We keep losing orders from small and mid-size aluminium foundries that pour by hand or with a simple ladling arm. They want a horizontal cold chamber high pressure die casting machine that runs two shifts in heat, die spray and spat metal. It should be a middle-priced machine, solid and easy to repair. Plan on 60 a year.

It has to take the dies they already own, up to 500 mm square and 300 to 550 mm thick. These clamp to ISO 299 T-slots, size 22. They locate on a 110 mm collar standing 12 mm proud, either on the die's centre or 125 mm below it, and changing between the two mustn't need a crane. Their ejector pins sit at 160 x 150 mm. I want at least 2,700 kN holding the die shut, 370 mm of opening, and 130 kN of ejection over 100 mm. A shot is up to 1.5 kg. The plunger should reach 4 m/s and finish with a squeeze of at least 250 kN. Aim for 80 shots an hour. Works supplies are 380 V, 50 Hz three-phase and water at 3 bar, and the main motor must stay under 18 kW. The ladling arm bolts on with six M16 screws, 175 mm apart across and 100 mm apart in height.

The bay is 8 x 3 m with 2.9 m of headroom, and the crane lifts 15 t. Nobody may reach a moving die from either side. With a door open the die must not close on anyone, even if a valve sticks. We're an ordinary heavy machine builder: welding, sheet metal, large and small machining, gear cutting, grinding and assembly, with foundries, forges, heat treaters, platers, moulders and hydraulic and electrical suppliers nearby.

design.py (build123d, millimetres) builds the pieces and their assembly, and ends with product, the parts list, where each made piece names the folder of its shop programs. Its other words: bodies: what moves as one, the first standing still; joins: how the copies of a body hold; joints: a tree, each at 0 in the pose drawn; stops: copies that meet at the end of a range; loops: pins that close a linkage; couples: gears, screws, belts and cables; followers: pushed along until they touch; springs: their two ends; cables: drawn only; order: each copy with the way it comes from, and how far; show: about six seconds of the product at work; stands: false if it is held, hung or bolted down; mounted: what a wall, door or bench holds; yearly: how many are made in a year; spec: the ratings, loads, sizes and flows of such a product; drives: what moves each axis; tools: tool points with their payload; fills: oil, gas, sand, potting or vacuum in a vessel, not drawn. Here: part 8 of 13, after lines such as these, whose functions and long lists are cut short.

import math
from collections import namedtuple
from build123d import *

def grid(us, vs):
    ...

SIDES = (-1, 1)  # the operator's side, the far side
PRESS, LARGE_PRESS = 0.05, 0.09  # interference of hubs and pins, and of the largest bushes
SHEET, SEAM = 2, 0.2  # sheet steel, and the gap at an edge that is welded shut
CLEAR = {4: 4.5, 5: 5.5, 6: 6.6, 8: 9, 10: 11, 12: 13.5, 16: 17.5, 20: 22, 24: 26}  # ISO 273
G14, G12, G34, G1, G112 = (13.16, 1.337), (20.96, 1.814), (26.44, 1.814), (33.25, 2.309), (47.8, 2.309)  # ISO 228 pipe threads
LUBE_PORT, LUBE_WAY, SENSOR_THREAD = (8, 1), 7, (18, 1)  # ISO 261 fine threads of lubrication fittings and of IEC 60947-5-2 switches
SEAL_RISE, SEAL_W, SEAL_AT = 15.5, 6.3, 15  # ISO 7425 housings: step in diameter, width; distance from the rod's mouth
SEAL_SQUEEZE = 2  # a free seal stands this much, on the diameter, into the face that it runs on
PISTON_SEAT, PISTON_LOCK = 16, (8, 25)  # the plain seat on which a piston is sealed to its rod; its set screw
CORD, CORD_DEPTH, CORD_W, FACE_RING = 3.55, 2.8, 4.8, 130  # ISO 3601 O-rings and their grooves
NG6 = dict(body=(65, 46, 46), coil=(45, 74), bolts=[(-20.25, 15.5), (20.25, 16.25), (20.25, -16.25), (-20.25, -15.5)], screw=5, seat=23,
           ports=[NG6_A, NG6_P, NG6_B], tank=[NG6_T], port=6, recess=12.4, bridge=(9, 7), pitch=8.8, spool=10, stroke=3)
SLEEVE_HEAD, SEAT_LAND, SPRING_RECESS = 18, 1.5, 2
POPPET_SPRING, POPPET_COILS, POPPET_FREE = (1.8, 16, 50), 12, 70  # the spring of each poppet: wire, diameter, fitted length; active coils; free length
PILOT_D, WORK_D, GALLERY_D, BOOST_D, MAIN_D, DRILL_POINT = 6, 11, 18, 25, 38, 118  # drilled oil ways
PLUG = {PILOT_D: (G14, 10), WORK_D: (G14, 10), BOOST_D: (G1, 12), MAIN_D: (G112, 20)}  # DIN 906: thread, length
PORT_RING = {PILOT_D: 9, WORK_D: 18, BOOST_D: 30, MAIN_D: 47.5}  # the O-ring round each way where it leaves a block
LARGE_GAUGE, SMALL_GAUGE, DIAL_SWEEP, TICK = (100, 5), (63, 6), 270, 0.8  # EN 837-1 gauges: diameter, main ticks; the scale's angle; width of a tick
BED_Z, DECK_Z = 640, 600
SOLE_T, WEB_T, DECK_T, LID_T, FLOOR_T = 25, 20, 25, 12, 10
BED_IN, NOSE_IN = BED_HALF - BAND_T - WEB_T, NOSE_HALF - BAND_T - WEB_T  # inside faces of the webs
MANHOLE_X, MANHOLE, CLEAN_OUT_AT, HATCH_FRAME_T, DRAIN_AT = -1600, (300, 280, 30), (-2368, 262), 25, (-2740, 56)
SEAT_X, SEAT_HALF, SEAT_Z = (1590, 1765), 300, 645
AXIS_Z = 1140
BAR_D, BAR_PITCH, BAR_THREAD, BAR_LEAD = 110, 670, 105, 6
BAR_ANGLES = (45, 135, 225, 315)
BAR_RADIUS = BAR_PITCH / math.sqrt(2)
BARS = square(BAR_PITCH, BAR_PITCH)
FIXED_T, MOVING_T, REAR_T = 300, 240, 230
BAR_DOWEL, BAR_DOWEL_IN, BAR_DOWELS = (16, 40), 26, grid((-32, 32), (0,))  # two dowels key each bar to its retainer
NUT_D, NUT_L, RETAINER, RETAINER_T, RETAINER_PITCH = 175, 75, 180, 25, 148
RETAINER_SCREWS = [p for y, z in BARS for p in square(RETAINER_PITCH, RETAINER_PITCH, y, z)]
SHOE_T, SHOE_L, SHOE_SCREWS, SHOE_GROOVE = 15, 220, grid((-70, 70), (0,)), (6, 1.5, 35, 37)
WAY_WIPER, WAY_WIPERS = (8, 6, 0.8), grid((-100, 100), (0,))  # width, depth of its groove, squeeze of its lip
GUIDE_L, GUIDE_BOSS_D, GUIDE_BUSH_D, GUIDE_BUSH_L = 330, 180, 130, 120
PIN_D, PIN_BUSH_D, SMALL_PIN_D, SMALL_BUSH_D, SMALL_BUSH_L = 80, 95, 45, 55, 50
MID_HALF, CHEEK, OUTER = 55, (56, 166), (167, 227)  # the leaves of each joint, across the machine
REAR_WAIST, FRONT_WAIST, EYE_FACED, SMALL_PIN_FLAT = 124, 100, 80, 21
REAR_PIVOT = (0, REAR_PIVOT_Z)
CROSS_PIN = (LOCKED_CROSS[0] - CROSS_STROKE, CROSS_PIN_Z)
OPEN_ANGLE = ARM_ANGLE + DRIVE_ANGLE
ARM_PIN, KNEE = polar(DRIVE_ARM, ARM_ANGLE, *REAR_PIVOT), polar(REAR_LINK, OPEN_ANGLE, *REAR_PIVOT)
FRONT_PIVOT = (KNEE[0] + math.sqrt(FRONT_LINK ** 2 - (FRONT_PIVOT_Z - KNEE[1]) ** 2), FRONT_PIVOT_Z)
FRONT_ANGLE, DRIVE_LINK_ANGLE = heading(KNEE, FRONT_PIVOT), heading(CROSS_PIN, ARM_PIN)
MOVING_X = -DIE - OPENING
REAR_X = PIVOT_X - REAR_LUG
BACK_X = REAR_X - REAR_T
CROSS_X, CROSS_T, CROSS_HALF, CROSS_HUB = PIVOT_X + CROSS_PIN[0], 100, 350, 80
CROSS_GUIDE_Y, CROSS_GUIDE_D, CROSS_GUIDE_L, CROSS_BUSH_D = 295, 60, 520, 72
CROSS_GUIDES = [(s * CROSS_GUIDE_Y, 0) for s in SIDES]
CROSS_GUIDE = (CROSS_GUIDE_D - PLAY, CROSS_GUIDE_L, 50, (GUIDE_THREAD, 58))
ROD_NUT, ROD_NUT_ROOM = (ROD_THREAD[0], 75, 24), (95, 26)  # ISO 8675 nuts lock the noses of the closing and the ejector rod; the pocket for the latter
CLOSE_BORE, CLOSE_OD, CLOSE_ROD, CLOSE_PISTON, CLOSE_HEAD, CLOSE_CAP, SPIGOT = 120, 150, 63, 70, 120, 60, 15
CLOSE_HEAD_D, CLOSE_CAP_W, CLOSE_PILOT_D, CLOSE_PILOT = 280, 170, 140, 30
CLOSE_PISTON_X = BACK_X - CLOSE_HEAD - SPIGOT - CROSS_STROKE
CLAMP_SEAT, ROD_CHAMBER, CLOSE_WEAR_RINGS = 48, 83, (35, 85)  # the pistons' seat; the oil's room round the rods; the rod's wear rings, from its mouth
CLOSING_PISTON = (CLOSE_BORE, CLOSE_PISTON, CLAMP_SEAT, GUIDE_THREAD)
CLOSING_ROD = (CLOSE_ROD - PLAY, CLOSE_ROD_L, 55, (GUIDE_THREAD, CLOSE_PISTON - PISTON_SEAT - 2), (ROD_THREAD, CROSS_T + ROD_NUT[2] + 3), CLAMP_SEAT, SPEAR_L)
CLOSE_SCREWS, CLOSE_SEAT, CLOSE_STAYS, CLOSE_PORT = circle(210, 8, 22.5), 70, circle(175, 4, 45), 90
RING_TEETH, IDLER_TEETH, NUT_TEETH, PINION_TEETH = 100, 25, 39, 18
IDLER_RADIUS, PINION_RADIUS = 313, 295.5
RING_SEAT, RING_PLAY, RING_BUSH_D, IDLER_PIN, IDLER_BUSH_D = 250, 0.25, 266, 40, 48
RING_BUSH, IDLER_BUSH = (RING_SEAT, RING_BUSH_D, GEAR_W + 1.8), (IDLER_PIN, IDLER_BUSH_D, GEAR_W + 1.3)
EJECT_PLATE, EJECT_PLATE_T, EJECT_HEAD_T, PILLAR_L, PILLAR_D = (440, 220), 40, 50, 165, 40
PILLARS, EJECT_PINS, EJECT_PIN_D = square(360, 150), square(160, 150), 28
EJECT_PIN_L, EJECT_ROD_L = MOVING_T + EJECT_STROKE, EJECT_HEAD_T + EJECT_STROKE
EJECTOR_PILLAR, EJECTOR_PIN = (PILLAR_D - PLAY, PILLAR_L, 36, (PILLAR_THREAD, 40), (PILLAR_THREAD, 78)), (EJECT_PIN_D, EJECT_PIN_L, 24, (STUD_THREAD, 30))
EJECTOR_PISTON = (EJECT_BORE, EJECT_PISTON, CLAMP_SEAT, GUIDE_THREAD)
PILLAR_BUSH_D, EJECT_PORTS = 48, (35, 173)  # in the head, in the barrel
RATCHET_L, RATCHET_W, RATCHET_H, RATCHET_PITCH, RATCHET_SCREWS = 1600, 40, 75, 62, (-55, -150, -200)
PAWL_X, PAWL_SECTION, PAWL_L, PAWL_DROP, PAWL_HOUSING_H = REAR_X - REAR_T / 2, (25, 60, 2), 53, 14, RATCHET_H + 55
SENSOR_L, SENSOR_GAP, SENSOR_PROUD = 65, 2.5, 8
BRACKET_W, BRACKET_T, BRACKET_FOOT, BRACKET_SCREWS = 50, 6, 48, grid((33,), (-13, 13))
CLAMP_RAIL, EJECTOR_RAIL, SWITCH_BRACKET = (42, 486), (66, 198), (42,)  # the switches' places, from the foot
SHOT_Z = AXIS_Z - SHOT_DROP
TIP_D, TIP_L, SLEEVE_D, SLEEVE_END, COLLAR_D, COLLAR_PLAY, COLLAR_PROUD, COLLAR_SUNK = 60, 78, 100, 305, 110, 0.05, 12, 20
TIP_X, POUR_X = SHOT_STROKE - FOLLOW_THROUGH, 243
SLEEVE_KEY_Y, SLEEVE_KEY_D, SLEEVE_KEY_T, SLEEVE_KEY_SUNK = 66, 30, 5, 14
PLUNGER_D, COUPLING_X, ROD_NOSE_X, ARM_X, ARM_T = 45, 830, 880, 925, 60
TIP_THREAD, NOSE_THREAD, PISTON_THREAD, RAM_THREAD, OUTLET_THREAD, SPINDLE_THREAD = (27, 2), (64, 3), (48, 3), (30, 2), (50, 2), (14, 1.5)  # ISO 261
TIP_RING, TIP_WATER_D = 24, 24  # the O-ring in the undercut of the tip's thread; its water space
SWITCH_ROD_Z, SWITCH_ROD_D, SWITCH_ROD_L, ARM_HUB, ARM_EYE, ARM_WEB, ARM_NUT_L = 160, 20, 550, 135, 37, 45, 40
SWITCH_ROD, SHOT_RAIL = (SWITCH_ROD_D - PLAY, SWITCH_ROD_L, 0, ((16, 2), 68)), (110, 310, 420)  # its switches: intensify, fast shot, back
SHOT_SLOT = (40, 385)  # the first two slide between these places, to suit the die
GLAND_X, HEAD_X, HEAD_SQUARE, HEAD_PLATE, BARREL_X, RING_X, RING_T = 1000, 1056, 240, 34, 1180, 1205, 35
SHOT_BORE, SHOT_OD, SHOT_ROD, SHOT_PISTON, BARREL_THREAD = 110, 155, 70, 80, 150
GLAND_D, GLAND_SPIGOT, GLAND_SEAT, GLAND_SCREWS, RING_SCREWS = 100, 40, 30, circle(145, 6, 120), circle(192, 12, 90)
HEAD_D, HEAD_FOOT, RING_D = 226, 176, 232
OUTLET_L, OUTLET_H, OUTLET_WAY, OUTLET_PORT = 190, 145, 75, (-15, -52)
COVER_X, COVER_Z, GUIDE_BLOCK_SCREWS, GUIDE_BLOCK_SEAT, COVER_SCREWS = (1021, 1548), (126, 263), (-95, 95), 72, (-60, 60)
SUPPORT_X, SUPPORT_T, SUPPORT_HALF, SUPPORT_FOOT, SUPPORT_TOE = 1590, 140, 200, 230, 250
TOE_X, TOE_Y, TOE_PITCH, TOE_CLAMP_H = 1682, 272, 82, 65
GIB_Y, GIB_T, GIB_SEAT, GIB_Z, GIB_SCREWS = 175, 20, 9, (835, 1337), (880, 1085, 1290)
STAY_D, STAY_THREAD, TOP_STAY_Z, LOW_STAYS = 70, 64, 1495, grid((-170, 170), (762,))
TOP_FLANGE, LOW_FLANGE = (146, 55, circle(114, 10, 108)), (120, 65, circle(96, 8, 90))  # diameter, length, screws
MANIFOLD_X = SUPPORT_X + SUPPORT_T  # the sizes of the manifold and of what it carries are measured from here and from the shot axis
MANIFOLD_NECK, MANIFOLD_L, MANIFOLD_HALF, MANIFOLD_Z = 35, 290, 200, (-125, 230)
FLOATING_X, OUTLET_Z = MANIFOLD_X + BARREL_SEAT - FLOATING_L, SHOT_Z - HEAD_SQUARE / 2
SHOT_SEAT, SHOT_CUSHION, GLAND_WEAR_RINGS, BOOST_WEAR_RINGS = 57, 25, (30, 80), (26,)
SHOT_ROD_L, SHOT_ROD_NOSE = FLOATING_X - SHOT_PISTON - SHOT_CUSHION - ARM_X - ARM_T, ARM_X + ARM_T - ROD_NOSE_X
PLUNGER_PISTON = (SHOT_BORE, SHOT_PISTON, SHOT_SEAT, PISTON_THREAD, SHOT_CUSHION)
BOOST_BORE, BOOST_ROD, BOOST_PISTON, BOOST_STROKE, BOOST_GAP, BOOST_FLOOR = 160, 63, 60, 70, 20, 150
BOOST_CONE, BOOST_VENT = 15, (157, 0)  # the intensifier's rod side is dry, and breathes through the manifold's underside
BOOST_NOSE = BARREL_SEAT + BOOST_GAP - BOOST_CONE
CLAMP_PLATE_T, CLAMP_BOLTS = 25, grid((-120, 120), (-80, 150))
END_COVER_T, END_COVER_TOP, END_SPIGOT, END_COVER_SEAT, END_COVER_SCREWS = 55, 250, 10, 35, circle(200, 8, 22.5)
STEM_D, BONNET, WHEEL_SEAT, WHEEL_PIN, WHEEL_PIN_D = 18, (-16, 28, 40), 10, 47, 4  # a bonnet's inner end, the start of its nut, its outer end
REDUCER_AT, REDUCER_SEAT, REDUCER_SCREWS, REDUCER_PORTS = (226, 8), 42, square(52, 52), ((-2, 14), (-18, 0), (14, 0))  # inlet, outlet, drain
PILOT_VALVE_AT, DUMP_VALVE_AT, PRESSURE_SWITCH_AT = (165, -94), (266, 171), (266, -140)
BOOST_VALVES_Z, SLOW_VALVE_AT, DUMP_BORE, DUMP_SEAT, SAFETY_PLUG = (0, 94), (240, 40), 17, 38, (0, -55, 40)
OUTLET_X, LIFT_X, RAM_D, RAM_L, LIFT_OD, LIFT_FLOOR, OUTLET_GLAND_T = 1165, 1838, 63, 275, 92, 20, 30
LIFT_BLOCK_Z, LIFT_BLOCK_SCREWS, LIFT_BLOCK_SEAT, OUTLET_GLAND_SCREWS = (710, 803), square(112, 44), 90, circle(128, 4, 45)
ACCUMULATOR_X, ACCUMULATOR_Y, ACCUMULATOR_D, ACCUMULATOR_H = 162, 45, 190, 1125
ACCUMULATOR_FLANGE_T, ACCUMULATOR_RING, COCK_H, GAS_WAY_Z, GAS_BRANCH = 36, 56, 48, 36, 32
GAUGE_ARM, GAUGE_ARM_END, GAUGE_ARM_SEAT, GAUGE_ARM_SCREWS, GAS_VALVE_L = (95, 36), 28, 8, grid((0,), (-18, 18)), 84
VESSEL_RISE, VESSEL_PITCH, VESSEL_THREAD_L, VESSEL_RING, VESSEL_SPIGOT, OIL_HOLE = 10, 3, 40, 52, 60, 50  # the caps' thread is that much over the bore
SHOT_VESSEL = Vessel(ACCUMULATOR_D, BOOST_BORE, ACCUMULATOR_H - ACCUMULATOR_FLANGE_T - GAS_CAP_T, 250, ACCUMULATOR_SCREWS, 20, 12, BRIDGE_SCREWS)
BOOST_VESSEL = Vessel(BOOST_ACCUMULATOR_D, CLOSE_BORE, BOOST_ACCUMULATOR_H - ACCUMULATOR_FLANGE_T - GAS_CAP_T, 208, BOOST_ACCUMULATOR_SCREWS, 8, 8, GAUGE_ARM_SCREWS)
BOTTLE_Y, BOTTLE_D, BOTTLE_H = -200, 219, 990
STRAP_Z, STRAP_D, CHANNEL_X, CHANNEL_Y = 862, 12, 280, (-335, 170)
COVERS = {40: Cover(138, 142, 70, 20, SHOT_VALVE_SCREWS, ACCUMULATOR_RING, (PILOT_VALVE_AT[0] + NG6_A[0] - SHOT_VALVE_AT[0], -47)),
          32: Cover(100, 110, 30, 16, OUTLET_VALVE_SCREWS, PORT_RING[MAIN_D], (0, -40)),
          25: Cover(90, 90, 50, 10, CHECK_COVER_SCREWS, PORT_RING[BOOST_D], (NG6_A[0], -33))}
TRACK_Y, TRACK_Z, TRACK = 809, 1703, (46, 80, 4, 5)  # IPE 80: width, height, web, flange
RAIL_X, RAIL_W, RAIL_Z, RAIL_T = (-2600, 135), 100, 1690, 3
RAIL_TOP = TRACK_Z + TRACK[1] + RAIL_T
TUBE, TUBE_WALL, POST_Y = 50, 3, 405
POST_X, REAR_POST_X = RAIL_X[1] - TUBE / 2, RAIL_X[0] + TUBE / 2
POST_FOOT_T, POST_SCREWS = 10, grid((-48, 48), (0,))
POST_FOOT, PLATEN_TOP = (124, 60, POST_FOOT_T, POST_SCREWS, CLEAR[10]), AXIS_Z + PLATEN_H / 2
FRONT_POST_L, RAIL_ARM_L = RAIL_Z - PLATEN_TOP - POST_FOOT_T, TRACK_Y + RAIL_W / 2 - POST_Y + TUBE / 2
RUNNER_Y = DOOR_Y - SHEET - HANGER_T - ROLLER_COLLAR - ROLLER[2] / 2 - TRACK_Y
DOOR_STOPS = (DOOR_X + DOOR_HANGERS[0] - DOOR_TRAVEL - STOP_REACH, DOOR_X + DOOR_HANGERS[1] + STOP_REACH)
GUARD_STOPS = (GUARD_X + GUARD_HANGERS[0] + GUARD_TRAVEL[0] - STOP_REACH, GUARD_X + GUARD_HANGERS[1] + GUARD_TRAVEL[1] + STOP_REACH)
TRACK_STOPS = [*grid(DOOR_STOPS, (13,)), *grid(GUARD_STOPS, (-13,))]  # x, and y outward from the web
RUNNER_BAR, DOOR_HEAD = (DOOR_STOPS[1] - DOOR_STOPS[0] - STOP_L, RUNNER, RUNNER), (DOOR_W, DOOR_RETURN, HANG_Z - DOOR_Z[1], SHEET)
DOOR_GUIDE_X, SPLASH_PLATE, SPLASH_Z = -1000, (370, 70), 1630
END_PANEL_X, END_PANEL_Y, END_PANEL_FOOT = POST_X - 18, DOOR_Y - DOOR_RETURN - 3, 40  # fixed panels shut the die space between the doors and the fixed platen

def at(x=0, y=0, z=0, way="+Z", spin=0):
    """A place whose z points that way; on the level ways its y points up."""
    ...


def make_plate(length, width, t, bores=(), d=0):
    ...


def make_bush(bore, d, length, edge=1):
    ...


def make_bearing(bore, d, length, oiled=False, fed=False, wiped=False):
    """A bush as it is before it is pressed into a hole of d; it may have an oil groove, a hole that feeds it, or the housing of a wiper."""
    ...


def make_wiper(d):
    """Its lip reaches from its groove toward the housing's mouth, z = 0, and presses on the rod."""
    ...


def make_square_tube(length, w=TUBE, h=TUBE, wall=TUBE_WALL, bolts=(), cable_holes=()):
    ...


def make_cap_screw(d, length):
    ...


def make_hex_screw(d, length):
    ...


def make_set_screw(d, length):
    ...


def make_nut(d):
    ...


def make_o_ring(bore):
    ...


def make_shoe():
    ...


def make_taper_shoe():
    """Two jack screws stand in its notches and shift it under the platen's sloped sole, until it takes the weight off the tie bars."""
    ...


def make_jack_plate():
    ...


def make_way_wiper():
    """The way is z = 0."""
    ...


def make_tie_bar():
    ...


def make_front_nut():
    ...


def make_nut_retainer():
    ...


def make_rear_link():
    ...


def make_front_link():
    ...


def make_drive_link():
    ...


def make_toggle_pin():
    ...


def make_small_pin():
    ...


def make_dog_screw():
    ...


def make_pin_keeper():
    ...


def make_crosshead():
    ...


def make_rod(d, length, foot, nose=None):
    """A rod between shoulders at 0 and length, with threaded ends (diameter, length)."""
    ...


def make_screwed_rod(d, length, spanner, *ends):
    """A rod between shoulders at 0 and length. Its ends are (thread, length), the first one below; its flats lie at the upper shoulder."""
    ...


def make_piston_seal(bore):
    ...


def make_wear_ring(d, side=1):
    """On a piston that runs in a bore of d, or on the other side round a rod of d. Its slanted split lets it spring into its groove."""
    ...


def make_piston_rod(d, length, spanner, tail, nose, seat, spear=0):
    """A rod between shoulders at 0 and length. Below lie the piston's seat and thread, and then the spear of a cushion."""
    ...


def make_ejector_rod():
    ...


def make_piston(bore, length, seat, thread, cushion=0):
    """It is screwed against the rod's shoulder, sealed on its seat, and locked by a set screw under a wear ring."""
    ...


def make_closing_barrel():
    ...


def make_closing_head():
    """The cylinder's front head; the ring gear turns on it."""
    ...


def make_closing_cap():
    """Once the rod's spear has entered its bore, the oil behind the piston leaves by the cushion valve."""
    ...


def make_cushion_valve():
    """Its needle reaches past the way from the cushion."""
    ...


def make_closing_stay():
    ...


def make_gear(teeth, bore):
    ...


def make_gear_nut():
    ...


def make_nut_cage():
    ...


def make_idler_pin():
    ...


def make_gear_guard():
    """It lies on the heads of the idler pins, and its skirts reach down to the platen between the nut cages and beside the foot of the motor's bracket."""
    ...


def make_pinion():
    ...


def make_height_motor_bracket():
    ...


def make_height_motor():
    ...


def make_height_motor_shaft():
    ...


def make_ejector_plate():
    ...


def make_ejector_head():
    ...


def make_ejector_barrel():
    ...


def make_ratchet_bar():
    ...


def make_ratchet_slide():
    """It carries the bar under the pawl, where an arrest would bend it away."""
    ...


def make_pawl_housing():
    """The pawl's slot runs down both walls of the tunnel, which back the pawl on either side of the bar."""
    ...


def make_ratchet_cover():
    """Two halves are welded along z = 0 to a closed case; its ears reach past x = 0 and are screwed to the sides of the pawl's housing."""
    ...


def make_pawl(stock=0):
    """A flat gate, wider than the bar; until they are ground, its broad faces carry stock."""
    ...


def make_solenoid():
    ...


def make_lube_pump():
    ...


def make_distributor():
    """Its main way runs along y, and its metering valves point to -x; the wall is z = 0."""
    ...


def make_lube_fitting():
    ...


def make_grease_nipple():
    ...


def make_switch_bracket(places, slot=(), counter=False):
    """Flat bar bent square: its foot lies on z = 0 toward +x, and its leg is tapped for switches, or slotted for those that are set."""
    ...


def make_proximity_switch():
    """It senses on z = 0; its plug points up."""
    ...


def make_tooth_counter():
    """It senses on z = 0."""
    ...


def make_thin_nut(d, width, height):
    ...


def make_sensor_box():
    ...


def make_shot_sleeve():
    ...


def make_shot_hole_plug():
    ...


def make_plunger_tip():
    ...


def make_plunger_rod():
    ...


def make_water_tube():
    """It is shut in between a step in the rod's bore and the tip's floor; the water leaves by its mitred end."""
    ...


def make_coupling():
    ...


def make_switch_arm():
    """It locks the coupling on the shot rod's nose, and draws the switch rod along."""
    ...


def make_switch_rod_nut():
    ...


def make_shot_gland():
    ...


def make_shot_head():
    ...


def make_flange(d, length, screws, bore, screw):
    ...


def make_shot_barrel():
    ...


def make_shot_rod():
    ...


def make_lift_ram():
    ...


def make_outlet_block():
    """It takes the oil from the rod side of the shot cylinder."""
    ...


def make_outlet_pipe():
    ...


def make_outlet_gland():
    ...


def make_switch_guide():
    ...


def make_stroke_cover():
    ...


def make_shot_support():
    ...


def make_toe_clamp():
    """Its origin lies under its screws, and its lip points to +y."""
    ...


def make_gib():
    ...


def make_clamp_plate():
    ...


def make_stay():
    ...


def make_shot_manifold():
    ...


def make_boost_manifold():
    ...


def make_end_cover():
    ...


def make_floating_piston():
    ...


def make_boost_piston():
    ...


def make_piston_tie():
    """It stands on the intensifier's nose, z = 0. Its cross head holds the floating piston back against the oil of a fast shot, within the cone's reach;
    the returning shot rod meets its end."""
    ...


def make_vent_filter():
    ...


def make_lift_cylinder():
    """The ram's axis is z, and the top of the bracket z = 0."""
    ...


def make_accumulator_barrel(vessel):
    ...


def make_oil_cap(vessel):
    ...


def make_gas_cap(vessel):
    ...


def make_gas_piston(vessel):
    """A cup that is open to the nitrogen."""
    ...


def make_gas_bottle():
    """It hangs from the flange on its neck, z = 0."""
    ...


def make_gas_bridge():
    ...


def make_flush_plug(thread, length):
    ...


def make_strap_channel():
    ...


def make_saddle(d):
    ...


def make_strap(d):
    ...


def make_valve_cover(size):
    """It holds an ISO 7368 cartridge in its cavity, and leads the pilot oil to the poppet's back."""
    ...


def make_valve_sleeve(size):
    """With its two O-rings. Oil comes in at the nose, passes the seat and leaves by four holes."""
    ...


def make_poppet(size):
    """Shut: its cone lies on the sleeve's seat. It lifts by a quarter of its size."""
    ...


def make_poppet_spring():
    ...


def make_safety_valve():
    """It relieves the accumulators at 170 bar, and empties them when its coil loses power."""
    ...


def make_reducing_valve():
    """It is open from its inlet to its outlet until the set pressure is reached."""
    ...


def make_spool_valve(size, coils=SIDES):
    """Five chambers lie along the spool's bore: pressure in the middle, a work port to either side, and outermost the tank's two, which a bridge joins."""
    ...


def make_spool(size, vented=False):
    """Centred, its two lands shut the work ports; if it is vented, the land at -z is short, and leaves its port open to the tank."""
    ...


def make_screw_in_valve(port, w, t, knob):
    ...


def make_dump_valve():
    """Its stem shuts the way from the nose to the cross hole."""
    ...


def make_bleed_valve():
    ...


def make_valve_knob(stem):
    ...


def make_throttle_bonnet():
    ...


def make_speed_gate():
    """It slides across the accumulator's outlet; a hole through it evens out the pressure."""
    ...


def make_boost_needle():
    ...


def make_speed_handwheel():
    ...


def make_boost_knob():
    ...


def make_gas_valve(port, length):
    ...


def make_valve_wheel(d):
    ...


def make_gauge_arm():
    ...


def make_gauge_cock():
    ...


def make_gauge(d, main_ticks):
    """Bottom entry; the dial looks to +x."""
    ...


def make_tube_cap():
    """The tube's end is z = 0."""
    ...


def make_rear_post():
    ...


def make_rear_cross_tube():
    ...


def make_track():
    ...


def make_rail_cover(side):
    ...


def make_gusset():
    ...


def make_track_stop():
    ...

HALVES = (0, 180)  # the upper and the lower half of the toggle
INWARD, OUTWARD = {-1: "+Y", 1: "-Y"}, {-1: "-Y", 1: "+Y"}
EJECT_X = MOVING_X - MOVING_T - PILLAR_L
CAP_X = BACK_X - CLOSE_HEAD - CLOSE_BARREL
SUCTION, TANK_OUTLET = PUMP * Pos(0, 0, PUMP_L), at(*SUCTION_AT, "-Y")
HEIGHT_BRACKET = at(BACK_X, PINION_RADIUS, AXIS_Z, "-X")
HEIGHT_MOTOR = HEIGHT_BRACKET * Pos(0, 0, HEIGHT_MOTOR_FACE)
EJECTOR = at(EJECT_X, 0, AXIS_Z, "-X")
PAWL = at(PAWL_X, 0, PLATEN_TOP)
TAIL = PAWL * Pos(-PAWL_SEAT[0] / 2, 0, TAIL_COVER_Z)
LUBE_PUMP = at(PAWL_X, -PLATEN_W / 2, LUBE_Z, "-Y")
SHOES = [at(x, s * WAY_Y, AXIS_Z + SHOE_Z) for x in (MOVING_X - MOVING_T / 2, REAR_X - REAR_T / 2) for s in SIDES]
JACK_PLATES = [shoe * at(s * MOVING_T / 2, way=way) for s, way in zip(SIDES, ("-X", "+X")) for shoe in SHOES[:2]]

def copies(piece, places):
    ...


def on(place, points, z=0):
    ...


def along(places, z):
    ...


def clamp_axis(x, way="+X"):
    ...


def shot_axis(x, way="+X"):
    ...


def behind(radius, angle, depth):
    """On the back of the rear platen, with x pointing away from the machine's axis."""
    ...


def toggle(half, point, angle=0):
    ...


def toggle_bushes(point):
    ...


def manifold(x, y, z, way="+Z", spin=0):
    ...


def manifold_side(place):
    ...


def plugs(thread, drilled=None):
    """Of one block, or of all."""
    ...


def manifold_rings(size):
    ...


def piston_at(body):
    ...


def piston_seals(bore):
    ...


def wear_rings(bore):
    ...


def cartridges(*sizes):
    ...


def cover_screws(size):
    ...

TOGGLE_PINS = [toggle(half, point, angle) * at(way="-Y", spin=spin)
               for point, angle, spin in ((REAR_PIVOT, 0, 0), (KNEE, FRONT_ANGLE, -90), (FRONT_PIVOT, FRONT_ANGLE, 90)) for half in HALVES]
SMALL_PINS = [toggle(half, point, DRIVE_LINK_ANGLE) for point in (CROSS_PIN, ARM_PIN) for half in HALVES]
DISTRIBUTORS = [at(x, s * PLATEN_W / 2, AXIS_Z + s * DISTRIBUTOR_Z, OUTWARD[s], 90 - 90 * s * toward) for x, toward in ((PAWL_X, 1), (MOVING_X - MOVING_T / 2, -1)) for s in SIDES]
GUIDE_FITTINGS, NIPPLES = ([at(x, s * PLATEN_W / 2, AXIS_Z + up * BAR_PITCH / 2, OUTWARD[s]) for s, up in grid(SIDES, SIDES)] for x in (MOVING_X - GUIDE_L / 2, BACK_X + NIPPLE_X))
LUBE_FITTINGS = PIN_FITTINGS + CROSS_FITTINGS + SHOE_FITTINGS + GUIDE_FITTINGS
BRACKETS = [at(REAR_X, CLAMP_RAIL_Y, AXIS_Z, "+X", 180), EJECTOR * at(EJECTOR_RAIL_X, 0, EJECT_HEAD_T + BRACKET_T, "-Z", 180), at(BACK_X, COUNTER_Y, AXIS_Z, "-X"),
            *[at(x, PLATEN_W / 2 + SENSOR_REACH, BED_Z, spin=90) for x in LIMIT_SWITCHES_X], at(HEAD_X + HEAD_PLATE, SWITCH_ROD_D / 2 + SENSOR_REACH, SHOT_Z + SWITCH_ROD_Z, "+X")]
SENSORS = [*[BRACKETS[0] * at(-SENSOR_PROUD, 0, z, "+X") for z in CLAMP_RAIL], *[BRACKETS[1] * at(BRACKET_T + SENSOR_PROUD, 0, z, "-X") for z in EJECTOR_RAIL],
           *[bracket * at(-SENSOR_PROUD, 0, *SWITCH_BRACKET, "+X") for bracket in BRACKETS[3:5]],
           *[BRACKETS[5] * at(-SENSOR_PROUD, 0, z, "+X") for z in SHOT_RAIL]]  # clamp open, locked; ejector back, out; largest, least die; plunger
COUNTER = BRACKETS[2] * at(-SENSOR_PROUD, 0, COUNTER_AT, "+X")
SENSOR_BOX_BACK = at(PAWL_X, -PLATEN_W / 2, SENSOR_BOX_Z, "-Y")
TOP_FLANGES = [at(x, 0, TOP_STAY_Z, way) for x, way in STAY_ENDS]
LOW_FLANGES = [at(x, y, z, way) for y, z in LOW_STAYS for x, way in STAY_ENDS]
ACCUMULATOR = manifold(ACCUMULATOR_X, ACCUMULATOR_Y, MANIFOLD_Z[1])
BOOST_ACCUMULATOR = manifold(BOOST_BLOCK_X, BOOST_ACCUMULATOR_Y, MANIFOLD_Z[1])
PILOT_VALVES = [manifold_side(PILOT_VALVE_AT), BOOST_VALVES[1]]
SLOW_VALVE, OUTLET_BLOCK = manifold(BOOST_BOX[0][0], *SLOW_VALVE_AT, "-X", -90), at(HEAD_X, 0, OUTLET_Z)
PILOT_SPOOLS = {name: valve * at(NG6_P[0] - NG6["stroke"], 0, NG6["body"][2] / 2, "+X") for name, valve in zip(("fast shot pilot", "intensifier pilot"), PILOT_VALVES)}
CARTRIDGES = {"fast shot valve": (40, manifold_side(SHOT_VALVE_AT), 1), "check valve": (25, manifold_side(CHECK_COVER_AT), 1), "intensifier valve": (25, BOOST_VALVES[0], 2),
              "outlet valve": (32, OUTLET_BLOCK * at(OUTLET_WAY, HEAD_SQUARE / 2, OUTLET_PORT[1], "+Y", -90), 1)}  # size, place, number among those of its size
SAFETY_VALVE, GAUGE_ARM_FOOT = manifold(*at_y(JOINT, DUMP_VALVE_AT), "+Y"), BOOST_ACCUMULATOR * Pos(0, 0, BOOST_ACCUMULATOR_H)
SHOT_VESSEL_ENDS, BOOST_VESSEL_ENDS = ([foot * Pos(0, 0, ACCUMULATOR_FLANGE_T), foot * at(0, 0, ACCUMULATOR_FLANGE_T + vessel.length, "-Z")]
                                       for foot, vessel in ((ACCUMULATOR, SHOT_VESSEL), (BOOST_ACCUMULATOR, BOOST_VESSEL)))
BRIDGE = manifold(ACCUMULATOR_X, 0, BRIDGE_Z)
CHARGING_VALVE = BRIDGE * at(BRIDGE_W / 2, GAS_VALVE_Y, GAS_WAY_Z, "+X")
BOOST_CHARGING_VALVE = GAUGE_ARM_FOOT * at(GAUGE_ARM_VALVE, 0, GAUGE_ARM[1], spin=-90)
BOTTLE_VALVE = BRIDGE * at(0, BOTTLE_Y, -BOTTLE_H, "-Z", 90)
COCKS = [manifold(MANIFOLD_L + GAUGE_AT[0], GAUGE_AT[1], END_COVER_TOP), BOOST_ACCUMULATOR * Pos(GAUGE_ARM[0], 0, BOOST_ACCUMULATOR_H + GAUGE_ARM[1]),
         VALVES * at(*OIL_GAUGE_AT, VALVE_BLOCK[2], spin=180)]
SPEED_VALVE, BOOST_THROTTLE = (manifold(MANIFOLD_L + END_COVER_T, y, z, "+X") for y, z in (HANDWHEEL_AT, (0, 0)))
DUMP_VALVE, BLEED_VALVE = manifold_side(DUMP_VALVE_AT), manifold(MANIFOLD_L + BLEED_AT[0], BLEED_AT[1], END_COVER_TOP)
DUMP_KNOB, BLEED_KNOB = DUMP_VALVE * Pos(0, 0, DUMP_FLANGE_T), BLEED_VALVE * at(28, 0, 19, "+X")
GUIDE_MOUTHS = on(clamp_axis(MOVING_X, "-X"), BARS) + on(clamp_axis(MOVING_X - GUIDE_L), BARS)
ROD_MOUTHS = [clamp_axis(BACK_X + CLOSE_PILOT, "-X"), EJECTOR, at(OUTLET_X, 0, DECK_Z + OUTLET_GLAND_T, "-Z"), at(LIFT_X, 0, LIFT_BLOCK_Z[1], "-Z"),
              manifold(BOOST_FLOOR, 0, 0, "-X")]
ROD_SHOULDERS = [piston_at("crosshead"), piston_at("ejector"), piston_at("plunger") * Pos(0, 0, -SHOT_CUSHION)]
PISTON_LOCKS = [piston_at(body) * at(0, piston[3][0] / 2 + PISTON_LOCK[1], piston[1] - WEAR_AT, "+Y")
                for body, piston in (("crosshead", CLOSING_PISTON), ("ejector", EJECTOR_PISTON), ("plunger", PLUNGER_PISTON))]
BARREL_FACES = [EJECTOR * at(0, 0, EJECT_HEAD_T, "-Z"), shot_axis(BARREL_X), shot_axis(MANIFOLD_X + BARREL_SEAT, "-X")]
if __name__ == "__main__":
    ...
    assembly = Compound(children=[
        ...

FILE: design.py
        *copies(make_shoe(), SHOES[2:]),  # Shoe
        *copies(make_taper_shoe(), SHOES[:2]),  # Taper shoe
        *copies(make_jack_plate(), JACK_PLATES),  # Jack plate
        *copies(make_way_wiper(), [p for shoe in SHOES for p in on(shoe, WAY_WIPERS, -SHOE_T)]),  # Way wiper
        *copies(make_bearing(BAR_D, GUIDE_BUSH_D, GUIDE_BUSH_L, wiped=True), GUIDE_MOUTHS),  # Guide bush
        *copies(make_wiper(BAR_D), GUIDE_MOUTHS),  # Bar wiper
        *copies(make_tie_bar(), on(clamp_axis(0), BARS)),  # Tie bar
        *copies(make_bush(0, BAR_DOWEL[0] + PRESS / 2, BAR_DOWEL[1]), [p for bar in on(clamp_axis(FIXED_T + NUT_L), BARS) for p in on(bar, BAR_DOWELS, -BAR_DOWEL_IN)]),  # Bar dowel
        *copies(make_front_nut(), on(clamp_axis(FIXED_T), BARS)),  # Front nut
        *copies(make_nut_retainer(), on(clamp_axis(FIXED_T), BARS, NUT_L)),  # Nut retainer
        *copies(make_cap_screw(12, 120), on(clamp_axis(FIXED_T), RETAINER_SCREWS, NUT_L + RETAINER_T)),  # Retainer screw
        # toggle
        *copies(make_rear_link(), [toggle(half, REAR_PIVOT, OPEN_ANGLE) for half in HALVES]),  # Rear link
        *copies(make_front_link(), [toggle(half, KNEE, FRONT_ANGLE) for half in HALVES]),  # Front link
        *copies(make_drive_link(), [toggle(half, CROSS_PIN, DRIVE_LINK_ANGLE) for half in HALVES]),  # Drive link
        at(CROSS_X, 0, AXIS_Z) * make_crosshead(),  # Crosshead-1
        *copies(make_toggle_pin(), TOGGLE_PINS),  # Toggle pin
        *copies(make_pin_keeper(), [pin * Pos(0, 0, OUTER[1]) for pin in TOGGLE_PINS]),  # Pin keeper
        *copies(make_bearing(PIN_D, PIN_BUSH_D, CHEEK[1] - CHEEK[0], oiled=True), toggle_bushes(REAR_PIVOT) + toggle_bushes(KNEE) + toggle_bushes(FRONT_PIVOT)),  # Toggle bush
        *copies(make_small_pin(), [pin * at(way="-Y") for pin in SMALL_PINS]),  # Small pin
        *copies(make_dog_screw(), along(SMALL_PINS, SMALL_PIN_FLAT)),  # Pin set screw
        *copies(make_bearing(SMALL_PIN_D, SMALL_BUSH_D, SMALL_BUSH_L, oiled=True), toggle_bushes(ARM_PIN) + toggle_bushes(CROSS_PIN)),  # Small bush
        *copies(make_screwed_rod(*CROSS_GUIDE), on(clamp_axis(REAR_X), CROSS_GUIDES)),  # Crosshead guide
        *copies(make_bearing(CROSS_GUIDE_D, CROSS_BUSH_D, CROSS_T, oiled=True, fed=True),
                [at(CROSS_X - CROSS_T / 2, s * CROSS_GUIDE_Y, AXIS_Z, "+X", 90 - 90 * s) for s in SIDES]),  # Crosshead bush
        # closing cylinder
        clamp_axis(BACK_X, "-X") * make_closing_head(),  # Closing head-1
        clamp_axis(CAP_X) * make_closing_barrel(),  # Closing barrel-1
        clamp_axis(CAP_X, "-X") * make_closing_cap(),  # Closing cap-1
        *copies(make_closing_stay(), on(clamp_axis(BACK_X, "-X"), CLOSE_STAYS, CLOSE_HEAD)),  # Closing stay
        *copies(make_nut(20), on(clamp_axis(CAP_X, "-X"), CLOSE_STAYS, CLOSE_CAP)),  # Closing stay nut
        clamp_axis(CLOSE_PISTON_X) * make_piston_rod(*CLOSING_ROD),  # Closing rod-1
        *copies(make_thin_nut(*ROD_NUT), [clamp_axis(CROSS_X + CROSS_T / 2), clamp_axis(EJECT_X + EJECT_PLATE_T)]),  # Rod nut
        piston_at("crosshead") * make_piston(*CLOSING_PISTON),  # Closing piston-1
        *copies(make_set_screw(*PISTON_LOCK), PISTON_LOCKS),  # Piston set screw
        at(CAP_X - CLOSE_CAP / 2, CLOSE_CAP_W / 2, AXIS_Z, "+Y") * make_cushion_valve(),  # Cushion valve-1
        # die height drive
        *copies(make_gear_nut(), [behind(BAR_RADIUS, a, 0) for a in BAR_ANGLES]),  # Gear nut
        *copies(make_nut_cage(), [behind(BAR_RADIUS, a, 0) for a in BAR_ANGLES]),  # Nut cage
        behind(0, BAR_ANGLES[0], 1) * make_gear(RING_TEETH, RING_BUSH_D),  # Ring gear-1
        behind(0, 0, 0.1) * make_bearing(*RING_BUSH),  # Ring gear bush-1
        *copies(make_gear(IDLER_TEETH, IDLER_BUSH_D), [behind(IDLER_RADIUS, a, 1) for a in BAR_ANGLES]),  # Idler
        *copies(make_bearing(*IDLER_BUSH), [behind(IDLER_RADIUS, a, 0.1) for a in BAR_ANGLES]),  # Idler bush
        *copies(make_idler_pin(), [behind(IDLER_RADIUS, a, 0) for a in BAR_ANGLES]),  # Idler pin
        HEIGHT_BRACKET * Pos(0, 0, 1) * make_pinion(),  # Pinion-1
        HEIGHT_BRACKET * make_height_motor_bracket(),  # Height motor bracket-1
        HEIGHT_MOTOR * make_height_motor(),  # Height motor-1
        HEIGHT_MOTOR * make_height_motor_shaft(),  # Height motor shaft-1
        clamp_axis(BACK_X, "-X") * make_gear_guard(),  # Gear guard-1
        # ejector
        *copies(make_screwed_rod(*EJECTOR_PILLAR), on(clamp_axis(MOVING_X - MOVING_T, "-X"), PILLARS)),  # Ejector pillar
        *copies(make_nut(24), on(EJECTOR, PILLARS, EJECT_HEAD_T)),  # Pillar nut
        EJECTOR * make_ejector_head(),  # Ejector head-1
        EJECTOR * Pos(0, 0, EJECT_HEAD_T) * make_ejector_barrel(),  # Ejector barrel-1
        clamp_axis(EJECT_X) * make_ejector_plate(),  # Ejector plate-1
        *copies(make_bearing(PILLAR_D, PILLAR_BUSH_D, EJECT_PLATE_T), on(clamp_axis(EJECT_X), PILLARS)),  # Ejector bush
        *copies(make_screwed_rod(*EJECTOR_PIN), on(clamp_axis(EJECT_X), EJECT_PINS, EJECT_PLATE_T)),  # Ejector pin
        clamp_axis(EJECT_X - EJECT_ROD_L) * make_ejector_rod(),  # Ejector rod-1
        piston_at("ejector") * make_piston(*EJECTOR_PISTON),  # Ejector piston-1
        # safety ratchet
        at(MOVING_X, 0, PLATEN_TOP) * make_ratchet_bar(),  # Ratchet bar-1
        PAWL * make_pawl_housing(),  # Pawl housing-1
        PAWL * make_ratchet_slide(),  # Ratchet slide-1
        *copies(make_ratchet_cover(), [TAIL, TAIL * Rot(180, 0, 0)]),  # Ratchet cover
        PAWL * Pos(0, 0, RATCHET_H + 2) * make_pawl(),  # Pawl-1
        PAWL * Pos(0, 0, PAWL_HOUSING_H) * make_solenoid(),  # Pawl solenoid-1
        PAWL * Pos(0, 0, PAWL_HOUSING_H) * make_rod(14, 45, (8, 14)),  # Pawl solenoid core-1
        # lubrication and position switches
        LUBE_PUMP * make_lube_pump(),  # Lube pump-1
        *copies(make_distributor(), DISTRIBUTORS),  # Lube distributor
        *copies(make_lube_fitting(), LUBE_FITTINGS),  # Lube fitting
        *copies(make_grease_nipple(), NIPPLES),  # Grease nipple
        BRACKETS[0] * make_switch_bracket(CLAMP_RAIL),  # Clamp switch rail-1
        BRACKETS[1] * make_switch_bracket(EJECTOR_RAIL),  # Ejector switch rail-1
        *copies(make_switch_bracket(SWITCH_BRACKET, counter=True), BRACKETS[2:5]),  # Switch bracket
        BRACKETS[5] * make_switch_bracket(SHOT_RAIL[2:], SHOT_SLOT),  # Shot switch rail-1
        *copies(make_proximity_switch(), SENSORS),  # Proximity switch
        *copies(make_thin_nut(SENSOR_THREAD[0], 24, 4), along(SENSORS, SENSOR_PROUD + BRACKET_T) + along(SENSORS[6:8], SENSOR_PROUD - 4)),  # Lock nut
        COUNTER * make_tooth_counter(),  # Tooth counter-1
        SENSOR_BOX_BACK * make_sensor_box(),  # Sensor box-1
        # shot sleeve and plunger
        shot_axis(0) * make_shot_sleeve(),  # Shot sleeve-1
        clamp_axis(0) * make_shot_hole_plug(),  # Shot hole plug-1
        *copies(make_bush(CLEAR[8], SLEEVE_KEY_D, SLEEVE_KEY_T), [at(SLEEVE_KEY_SUNK, SLEEVE_KEY_Y, z, "-X") for z in (SHOT_Z, AXIS_Z)]),  # Sleeve key
        shot_axis(TIP_X) * make_plunger_tip(),  # Plunger tip-1
        shot_axis(TIP_X + TIP_L) * make_plunger_rod(),  # Plunger rod-1
        shot_axis(TIP_X + TIP_L - CORD / 2) * make_o_ring(TIP_RING),  # Tip seal-1
        shot_axis(TIP_X + TIP_L) * make_water_tube(),  # Water tube-1
        shot_axis(COUPLING_X) * make_coupling(),  # Plunger coupling-1
        shot_axis(ARM_X) * make_switch_arm(),  # Switch arm-1
        at(ARM_X + ARM_WEB, 0, SHOT_Z + SWITCH_ROD_Z, "+X") * make_screwed_rod(*SWITCH_ROD),  # Switch rod-1
        at(ARM_X, 0, SHOT_Z + SWITCH_ROD_Z, "+X") * make_switch_rod_nut(),  # Switch rod nut-1
        shot_axis(ARM_X + ARM_T + SHOT_ROD_L, "-X") * make_shot_rod(),  # Shot rod-1
        piston_at("plunger") * make_piston(*PLUNGER_PISTON),  # Shot piston-1
        # shot frame
        at(SUPPORT_X) * make_shot_support(),  # Shot support-1
        *copies(make_toe_clamp(), [at(TOE_X, s * TOE_Y, SEAT_Z, spin=90 + 90 * s) for s in SIDES]),  # Toe clamp
        *copies(make_stay(), [at(FIXED_T, y, z, "+X") for y, z in (*LOW_STAYS, (0, TOP_STAY_Z))]),  # Stay
        *copies(make_flange(*TOP_FLANGE, STAY_THREAD, 12), TOP_FLANGES),  # Top stay flange
        *copies(make_flange(*LOW_FLANGE, STAY_THREAD, 12), LOW_FLANGES),  # Low stay flange
        *copies(make_gib(), [at(SUPPORT_X, s * GIB_Y, 0, "-X") for s in SIDES]),  # Gib
        at(OUTLET_X, 0, DECK_Z) * make_outlet_gland(),  # Outlet gland-1
        at(LIFT_X, 0, LIFT_BLOCK_Z[1]) * make_lift_cylinder(),  # Lift cylinder-1
        manifold(LIFT_X - MANIFOLD_X, 0, MANIFOLD_Z[0], "-Z") * make_lift_ram(),  # Lift ram-1
        # shot cylinder and intensifier
        manifold(0, 0, 0) * make_shot_manifold(),  # Shot manifold-1
        shot_axis(BARREL_X) * make_shot_barrel(),  # Shot barrel-1
        shot_axis(SUPPORT_X, "-X") * make_clamp_plate(),  # Clamp plate-1
        *copies(make_hex_screw(24, 200), on(shot_axis(SUPPORT_X, "-X"), CLAMP_BOLTS, CLAMP_PLATE_T)),  # Clamp bolt
        shot_axis(RING_X) * make_flange(RING_D, RING_T, RING_SCREWS, BARREL_THREAD, 16),  # Barrel ring-1
        at(HEAD_X, 0, SHOT_Z) * make_shot_head(),  # Shot head-1
        shot_axis(GLAND_X) * make_shot_gland(),  # Shot gland-1
        OUTLET_BLOCK * make_outlet_block(),  # Outlet block-1
        at(OUTLET_X, 0, OUTLET_Z - OUTLET_H, "-Z") * make_outlet_pipe(),  # Outlet pipe-1
        at(HEAD_X, 0, SHOT_Z + HEAD_SQUARE / 2) * make_switch_guide(),  # Switch guide-1
        at(HEAD_X, 0, SHOT_Z + COVER_Z[1]) * make_stroke_cover(),  # Stroke cover-1
        shot_axis(FLOATING_X) * make_floating_piston(),  # Floating piston-1
        shot_axis(MANIFOLD_X) * make_boost_piston(),  # Intensifier piston-1
        shot_axis(MANIFOLD_X + BOOST_NOSE, "-X") * make_piston_tie(),  # Floating piston tie-1
        manifold(*BOOST_VENT, MANIFOLD_Z[0], "-Z") * make_vent_filter(),  # Vent filter-1
        manifold(MANIFOLD_L, 0, 0) * make_end_cover(),  # End cover-1
        manifold(0, 0, 0) * make_boost_manifold(),  # Intensifier manifold-1
        *copies(make_flush_plug(*PLUG[WORK_D]), plugs(G14)),  # Small plug
        *copies(make_flush_plug(*PLUG[BOOST_D]), [*plugs(G1), at(DRAIN_AT[0], BED_IN + WEB_T, DRAIN_AT[1], "+Y")]),  # Middle plug
        *copies(make_flush_plug(*PLUG[MAIN_D]), plugs(G112)),  # Large plug
        # seals
        *copies(make_piston_seal(SHOT_BORE), piston_seals(SHOT_BORE)),  # Piston seal 110
        *copies(make_wear_ring(SHOT_BORE), wear_rings(SHOT_BORE)),  # Wear ring 110
        *copies(make_piston_seal(CLOSE_BORE), piston_seals(CLOSE_BORE)),  # Piston seal 120

        *copies(make_wear_ring(CLOSE_BORE), wear_rings(CLOSE_BORE)),  # Wear ring 120
        *copies(make_piston_seal(BOOST_BORE), piston_seals(BOOST_BORE)),  # Piston seal 160
        *copies(make_wear_ring(BOOST_BORE), wear_rings(BOOST_BORE)),  # Wear ring 160
        *copies(make_wear_ring(CLOSE_ROD, -1), [ROD_MOUTHS[k] * Pos(0, 0, z) for k, rings in ((0, CLOSE_WEAR_RINGS), (4, BOOST_WEAR_RINGS)) for z in rings]),  # Wear ring 63
        *copies(make_wear_ring(SHOT_ROD, -1), [shot_axis(GLAND_X + x) for x in GLAND_WEAR_RINGS]),  # Wear ring 70
        *copies(make_bush(CLOSE_ROD - SEAL_SQUEEZE, CLOSE_ROD + SEAL_RISE, SEAL_W), along(ROD_MOUTHS, SEAL_AT)),  # Rod seal
        *copies(make_wiper(CLOSE_ROD), ROD_MOUTHS[:4]),  # Rod wiper
        shot_axis(GLAND_X + SEAL_AT) * make_bush(SHOT_ROD - SEAL_SQUEEZE, SHOT_ROD + SEAL_RISE, SEAL_W),  # Shot rod seal-1
        shot_axis(GLAND_X) * make_wiper(SHOT_ROD),  # Shot rod wiper-1
        *copies(make_o_ring(CLOSE_BORE - 6), [clamp_axis(BACK_X - CLOSE_HEAD - SPIGOT / 2), clamp_axis(CAP_X + SPIGOT / 2), *along(BOOST_VESSEL_ENDS, VESSEL_RING)]),  # Spigot seal 120
        *copies(make_o_ring(FACE_RING), along(BARREL_FACES, CORD_DEPTH / 2)),  # Barrel face seal
        *copies(make_o_ring(GLAND_D - 6), [shot_axis(HEAD_X + GLAND_SPIGOT / 2), at(OUTLET_X, 0, DECK_Z + CORD_DEPTH / 2)]),  # Gland seal
        *copies(make_o_ring(STEM_D), along([SPEED_VALVE, BOOST_THROTTLE], BONNET[0] + 3 + CORD_W - CORD / 2) + manifold_rings(STEM_D)),  # Small seal
        *copies(make_o_ring(PORT_RING[BOOST_D]),
                manifold_rings(PORT_RING[BOOST_D]) + along(on(BRIDGE, grid((0,), (BOTTLE_Y, ACCUMULATOR_Y))) + cartridges(25), CORD_DEPTH / 2)
                + along([SPEED_VALVE, BOOST_THROTTLE], -CORD / 2)),  # Middle seal
        *copies(make_o_ring(PORT_RING[MAIN_D]),
                manifold_rings(PORT_RING[MAIN_D]) + along([OUTLET_BLOCK * at(OUTLET_WAY, way="-Z"), SUCTION, *cartridges(32)], CORD_DEPTH / 2)
                + along(ROD_SHOULDERS[:2], PISTON_SEAT / 2) + [at(OUTLET_X, 0, OUTLET_Z - OUTLET_H + OUTLET_THREAD[1])]),  # Large seal
        *copies(make_o_ring(ACCUMULATOR_RING),
                along([ACCUMULATOR, BOOST_ACCUMULATOR], -CORD_DEPTH / 2) + along(cartridges(40), CORD_DEPTH / 2) + along(ROD_SHOULDERS[2:], PISTON_SEAT / 2)),  # Main seal
        *copies(make_o_ring(BOOST_BORE - 6), [shot_axis(MANIFOLD_X + MANIFOLD_L - END_SPIGOT / 2), *along(SHOT_VESSEL_ENDS, VESSEL_RING)]),  # Spigot seal 160
        *copies(make_o_ring(PORT_RING[PILOT_D]),
                along([*[place * Pos(*COVERS[size].pilot) for size, place, _ in CARTRIDGES.values()], GAUGE_ARM_FOOT], CORD_DEPTH / 2)),  # Pilot seal
        # accumulators
        SHOT_VESSEL_ENDS[0] * make_accumulator_barrel(SHOT_VESSEL),  # Shot accumulator-1
        SHOT_VESSEL_ENDS[0] * make_oil_cap(SHOT_VESSEL),  # Shot oil cap-1
        SHOT_VESSEL_ENDS[1] * make_gas_cap(SHOT_VESSEL),  # Shot gas cap-1
        piston_at("shot accumulator") * make_gas_piston(SHOT_VESSEL),  # Shot gas piston-1
        BOOST_VESSEL_ENDS[0] * make_accumulator_barrel(BOOST_VESSEL),  # Intensifier accumulator-1
        BOOST_VESSEL_ENDS[0] * make_oil_cap(BOOST_VESSEL),  # Intensifier oil cap-1
        BOOST_VESSEL_ENDS[1] * make_gas_cap(BOOST_VESSEL),  # Intensifier gas cap-1
        piston_at("intensifier accumulator") * make_gas_piston(BOOST_VESSEL),  # Intensifier gas piston-1
        BRIDGE * Pos(0, BOTTLE_Y) * make_gas_bottle(),  # Nitrogen bottle-1
        BRIDGE * make_gas_bridge(),  # Gas bridge-1
        *copies(make_gas_valve(G14, GAS_VALVE_L), [CHARGING_VALVE, BOOST_CHARGING_VALVE]),  # Charging valve
        *copies(make_valve_wheel(52), along([CHARGING_VALVE, BOOST_CHARGING_VALVE], GAS_VALVE_L)),  # Charging valve wheel
        BOTTLE_VALVE * make_gas_valve(G12, GAS_VALVE_L),  # Bottle valve-1
        BOTTLE_VALVE * Pos(0, 0, GAS_VALVE_L) * make_valve_wheel(58),  # Bottle valve wheel-1
        manifold(CHANNEL_X, 0, STRAP_Z) * make_strap_channel(),  # Strap channel-1
        manifold(ACCUMULATOR_X, BOTTLE_Y, STRAP_Z) * make_saddle(BOTTLE_D),  # Bottle saddle-1
        manifold(ACCUMULATOR_X, ACCUMULATOR_Y, STRAP_Z) * make_saddle(ACCUMULATOR_D),  # Accumulator saddle-1
        manifold(ACCUMULATOR_X, BOTTLE_Y, STRAP_Z) * make_strap(BOTTLE_D),  # Bottle strap-1
        manifold(ACCUMULATOR_X, ACCUMULATOR_Y, STRAP_Z) * make_strap(ACCUMULATOR_D),  # Accumulator strap-1
        GAUGE_ARM_FOOT * make_gauge_arm(),  # Gauge arm-1
        *copies(make_gauge_cock(), COCKS),  # Gauge cock
        COCKS[0] * Pos(0, 0, COCK_H) * make_gauge(*LARGE_GAUGE),  # Shot gauge-1
        # shot valves
        *copies(make_valve_cover(40), cartridges(40)),  # Valve cover 40
        *copies(make_valve_sleeve(40), cartridges(40)),  # Valve sleeve 40
        *copies(make_poppet(40), cartridges(40)),  # Poppet 40
        *copies(make_cap_screw(20, 80), cover_screws(40)),  # Fast shot valve screw
        *copies(make_valve_cover(25), cartridges(25)),  # Valve cover 25
        *copies(make_valve_sleeve(25), cartridges(25)),  # Valve sleeve 25
        *copies(make_poppet(25), cartridges(25)),  # Poppet 25
        manifold_side(REDUCER_AT) * make_reducing_valve(),  # Reducing valve-1
        *copies(make_spool_valve(NG6, (-1,)), PILOT_VALVES),  # Pilot valve
        *copies(make_spool(NG6), PILOT_SPOOLS.values()),  # Pilot spool
        *copies(make_valve_cover(32), cartridges(32)),  # Valve cover 32
        *copies(make_valve_sleeve(32), cartridges(32)),  # Valve sleeve 32
        *copies(make_poppet(32), cartridges(32)),  # Poppet 32
        *copies(make_poppet_spring(), along(cartridges(*COVERS), SPRING_RECESS - POPPET_SPRING[2])),  # Poppet spring
        SAFETY_VALVE * make_safety_valve(),  # Safety valve-1
        DUMP_VALVE * make_dump_valve(),  # Dump valve-1
        DUMP_KNOB * make_valve_knob(DUMP_SEAT + 12),  # Dump knob-1
        BLEED_VALVE * make_bleed_valve(),  # Bleed valve-1
        BLEED_KNOB * make_valve_knob(16),  # Bleed knob-1
        manifold(*PRESSURE_SWITCH_AT, MANIFOLD_Z[1]) * make_screw_in_valve(G14, 46, 42, 24),  # Pressure switch-1
        *copies(make_throttle_bonnet(), [SPEED_VALVE, BOOST_THROTTLE]),  # Throttle bonnet
        SPEED_VALVE * make_speed_gate(),  # Speed gate-1
        SPEED_VALVE * make_speed_handwheel(),  # Speed handwheel-1
        BOOST_THROTTLE * make_boost_needle(),  # Intensifier needle-1
        BOOST_THROTTLE * make_boost_knob(),  # Intensifier knob-1
        *copies(make_bush(2.4, WHEEL_PIN_D + 2 * PRESS, 28, 0.3), [throttle * at(-14, 0, WHEEL_PIN, "+X") for throttle in (SPEED_VALVE, BOOST_THROTTLE)]),  # Wheel pin
        # guards
        *copies(make_plate(*POST_FOOT), [at(POST_X, s * POST_Y, PLATEN_TOP) for s in SIDES]),  # Post foot
        *copies(make_square_tube(FRONT_POST_L), [at(POST_X, s * POST_Y, PLATEN_TOP + POST_FOOT_T) for s in SIDES]),  # Front post
        *copies(make_square_tube(RAIL_ARM_L), [at(POST_X, s * (POST_Y - TUBE / 2), RAIL_Z + TUBE / 2, OUTWARD[s]) for s in SIDES]),  # Rail arm
        *copies(make_tube_cap(),
                [at(POST_X, s * (POST_Y - TUBE / 2 + y), RAIL_Z + TUBE / 2, way[s]) for s in SIDES for y, way in ((0, INWARD), (RAIL_ARM_L, OUTWARD))]),  # Tube cap
        *copies(make_gusset(),
                [at(POST_X, s * (POST_Y + TUBE / 2), RAIL_Z, "+X", 225 + 45 * s) for s in SIDES]
                + [at(REAR_POST_X, s * (TRACK_Y - TUBE / 2), BED_Z + TUBE, "+X", 45 + 45 * s) for s in SIDES]),  # Gusset
        *copies(make_plate(*SPLASH_PLATE, SHEET), [at(END_PANEL_X, s * (POST_Y + (TUBE + SPLASH_PLATE[0]) / 2), SPLASH_Z, "+X") for s in SIDES]),  # Splash plate
        *copies(make_rear_post(), [at(REAR_POST_X, s * TRACK_Y, BED_Z) for s in SIDES]),  # Rear post
        at(REAR_POST_X, TUBE / 2 - TRACK_Y, BED_Z + TUBE / 2, "+Y") * make_rear_cross_tube(),  # Rear cross tube-1
        *copies(make_track(), [at(0, s * TRACK_Y, TRACK_Z) for s in SIDES]),  # Track
        *copies(make_plate(*RUNNER_BAR),
                [at(sum(stops) / 2, s * (TRACK_Y + y), TRACK_Z + TRACK[3]) for s in SIDES for stops, y in ((DOOR_STOPS, RUNNER_Y), (GUARD_STOPS, -RUNNER_Y))]),  # Runner bar
        at(0, -TRACK_Y, RAIL_TOP) * make_rail_cover(-1),  # Near rail cover-1
        at(0, TRACK_Y, RAIL_TOP) * make_rail_cover(1),  # Far rail cover-1
        *copies(make_track_stop(), [at(x, s * (TRACK_Y + y), TRACK_Z + TRACK[3]) for s in SIDES for x, y in TRACK_STOPS]),  # Track stop
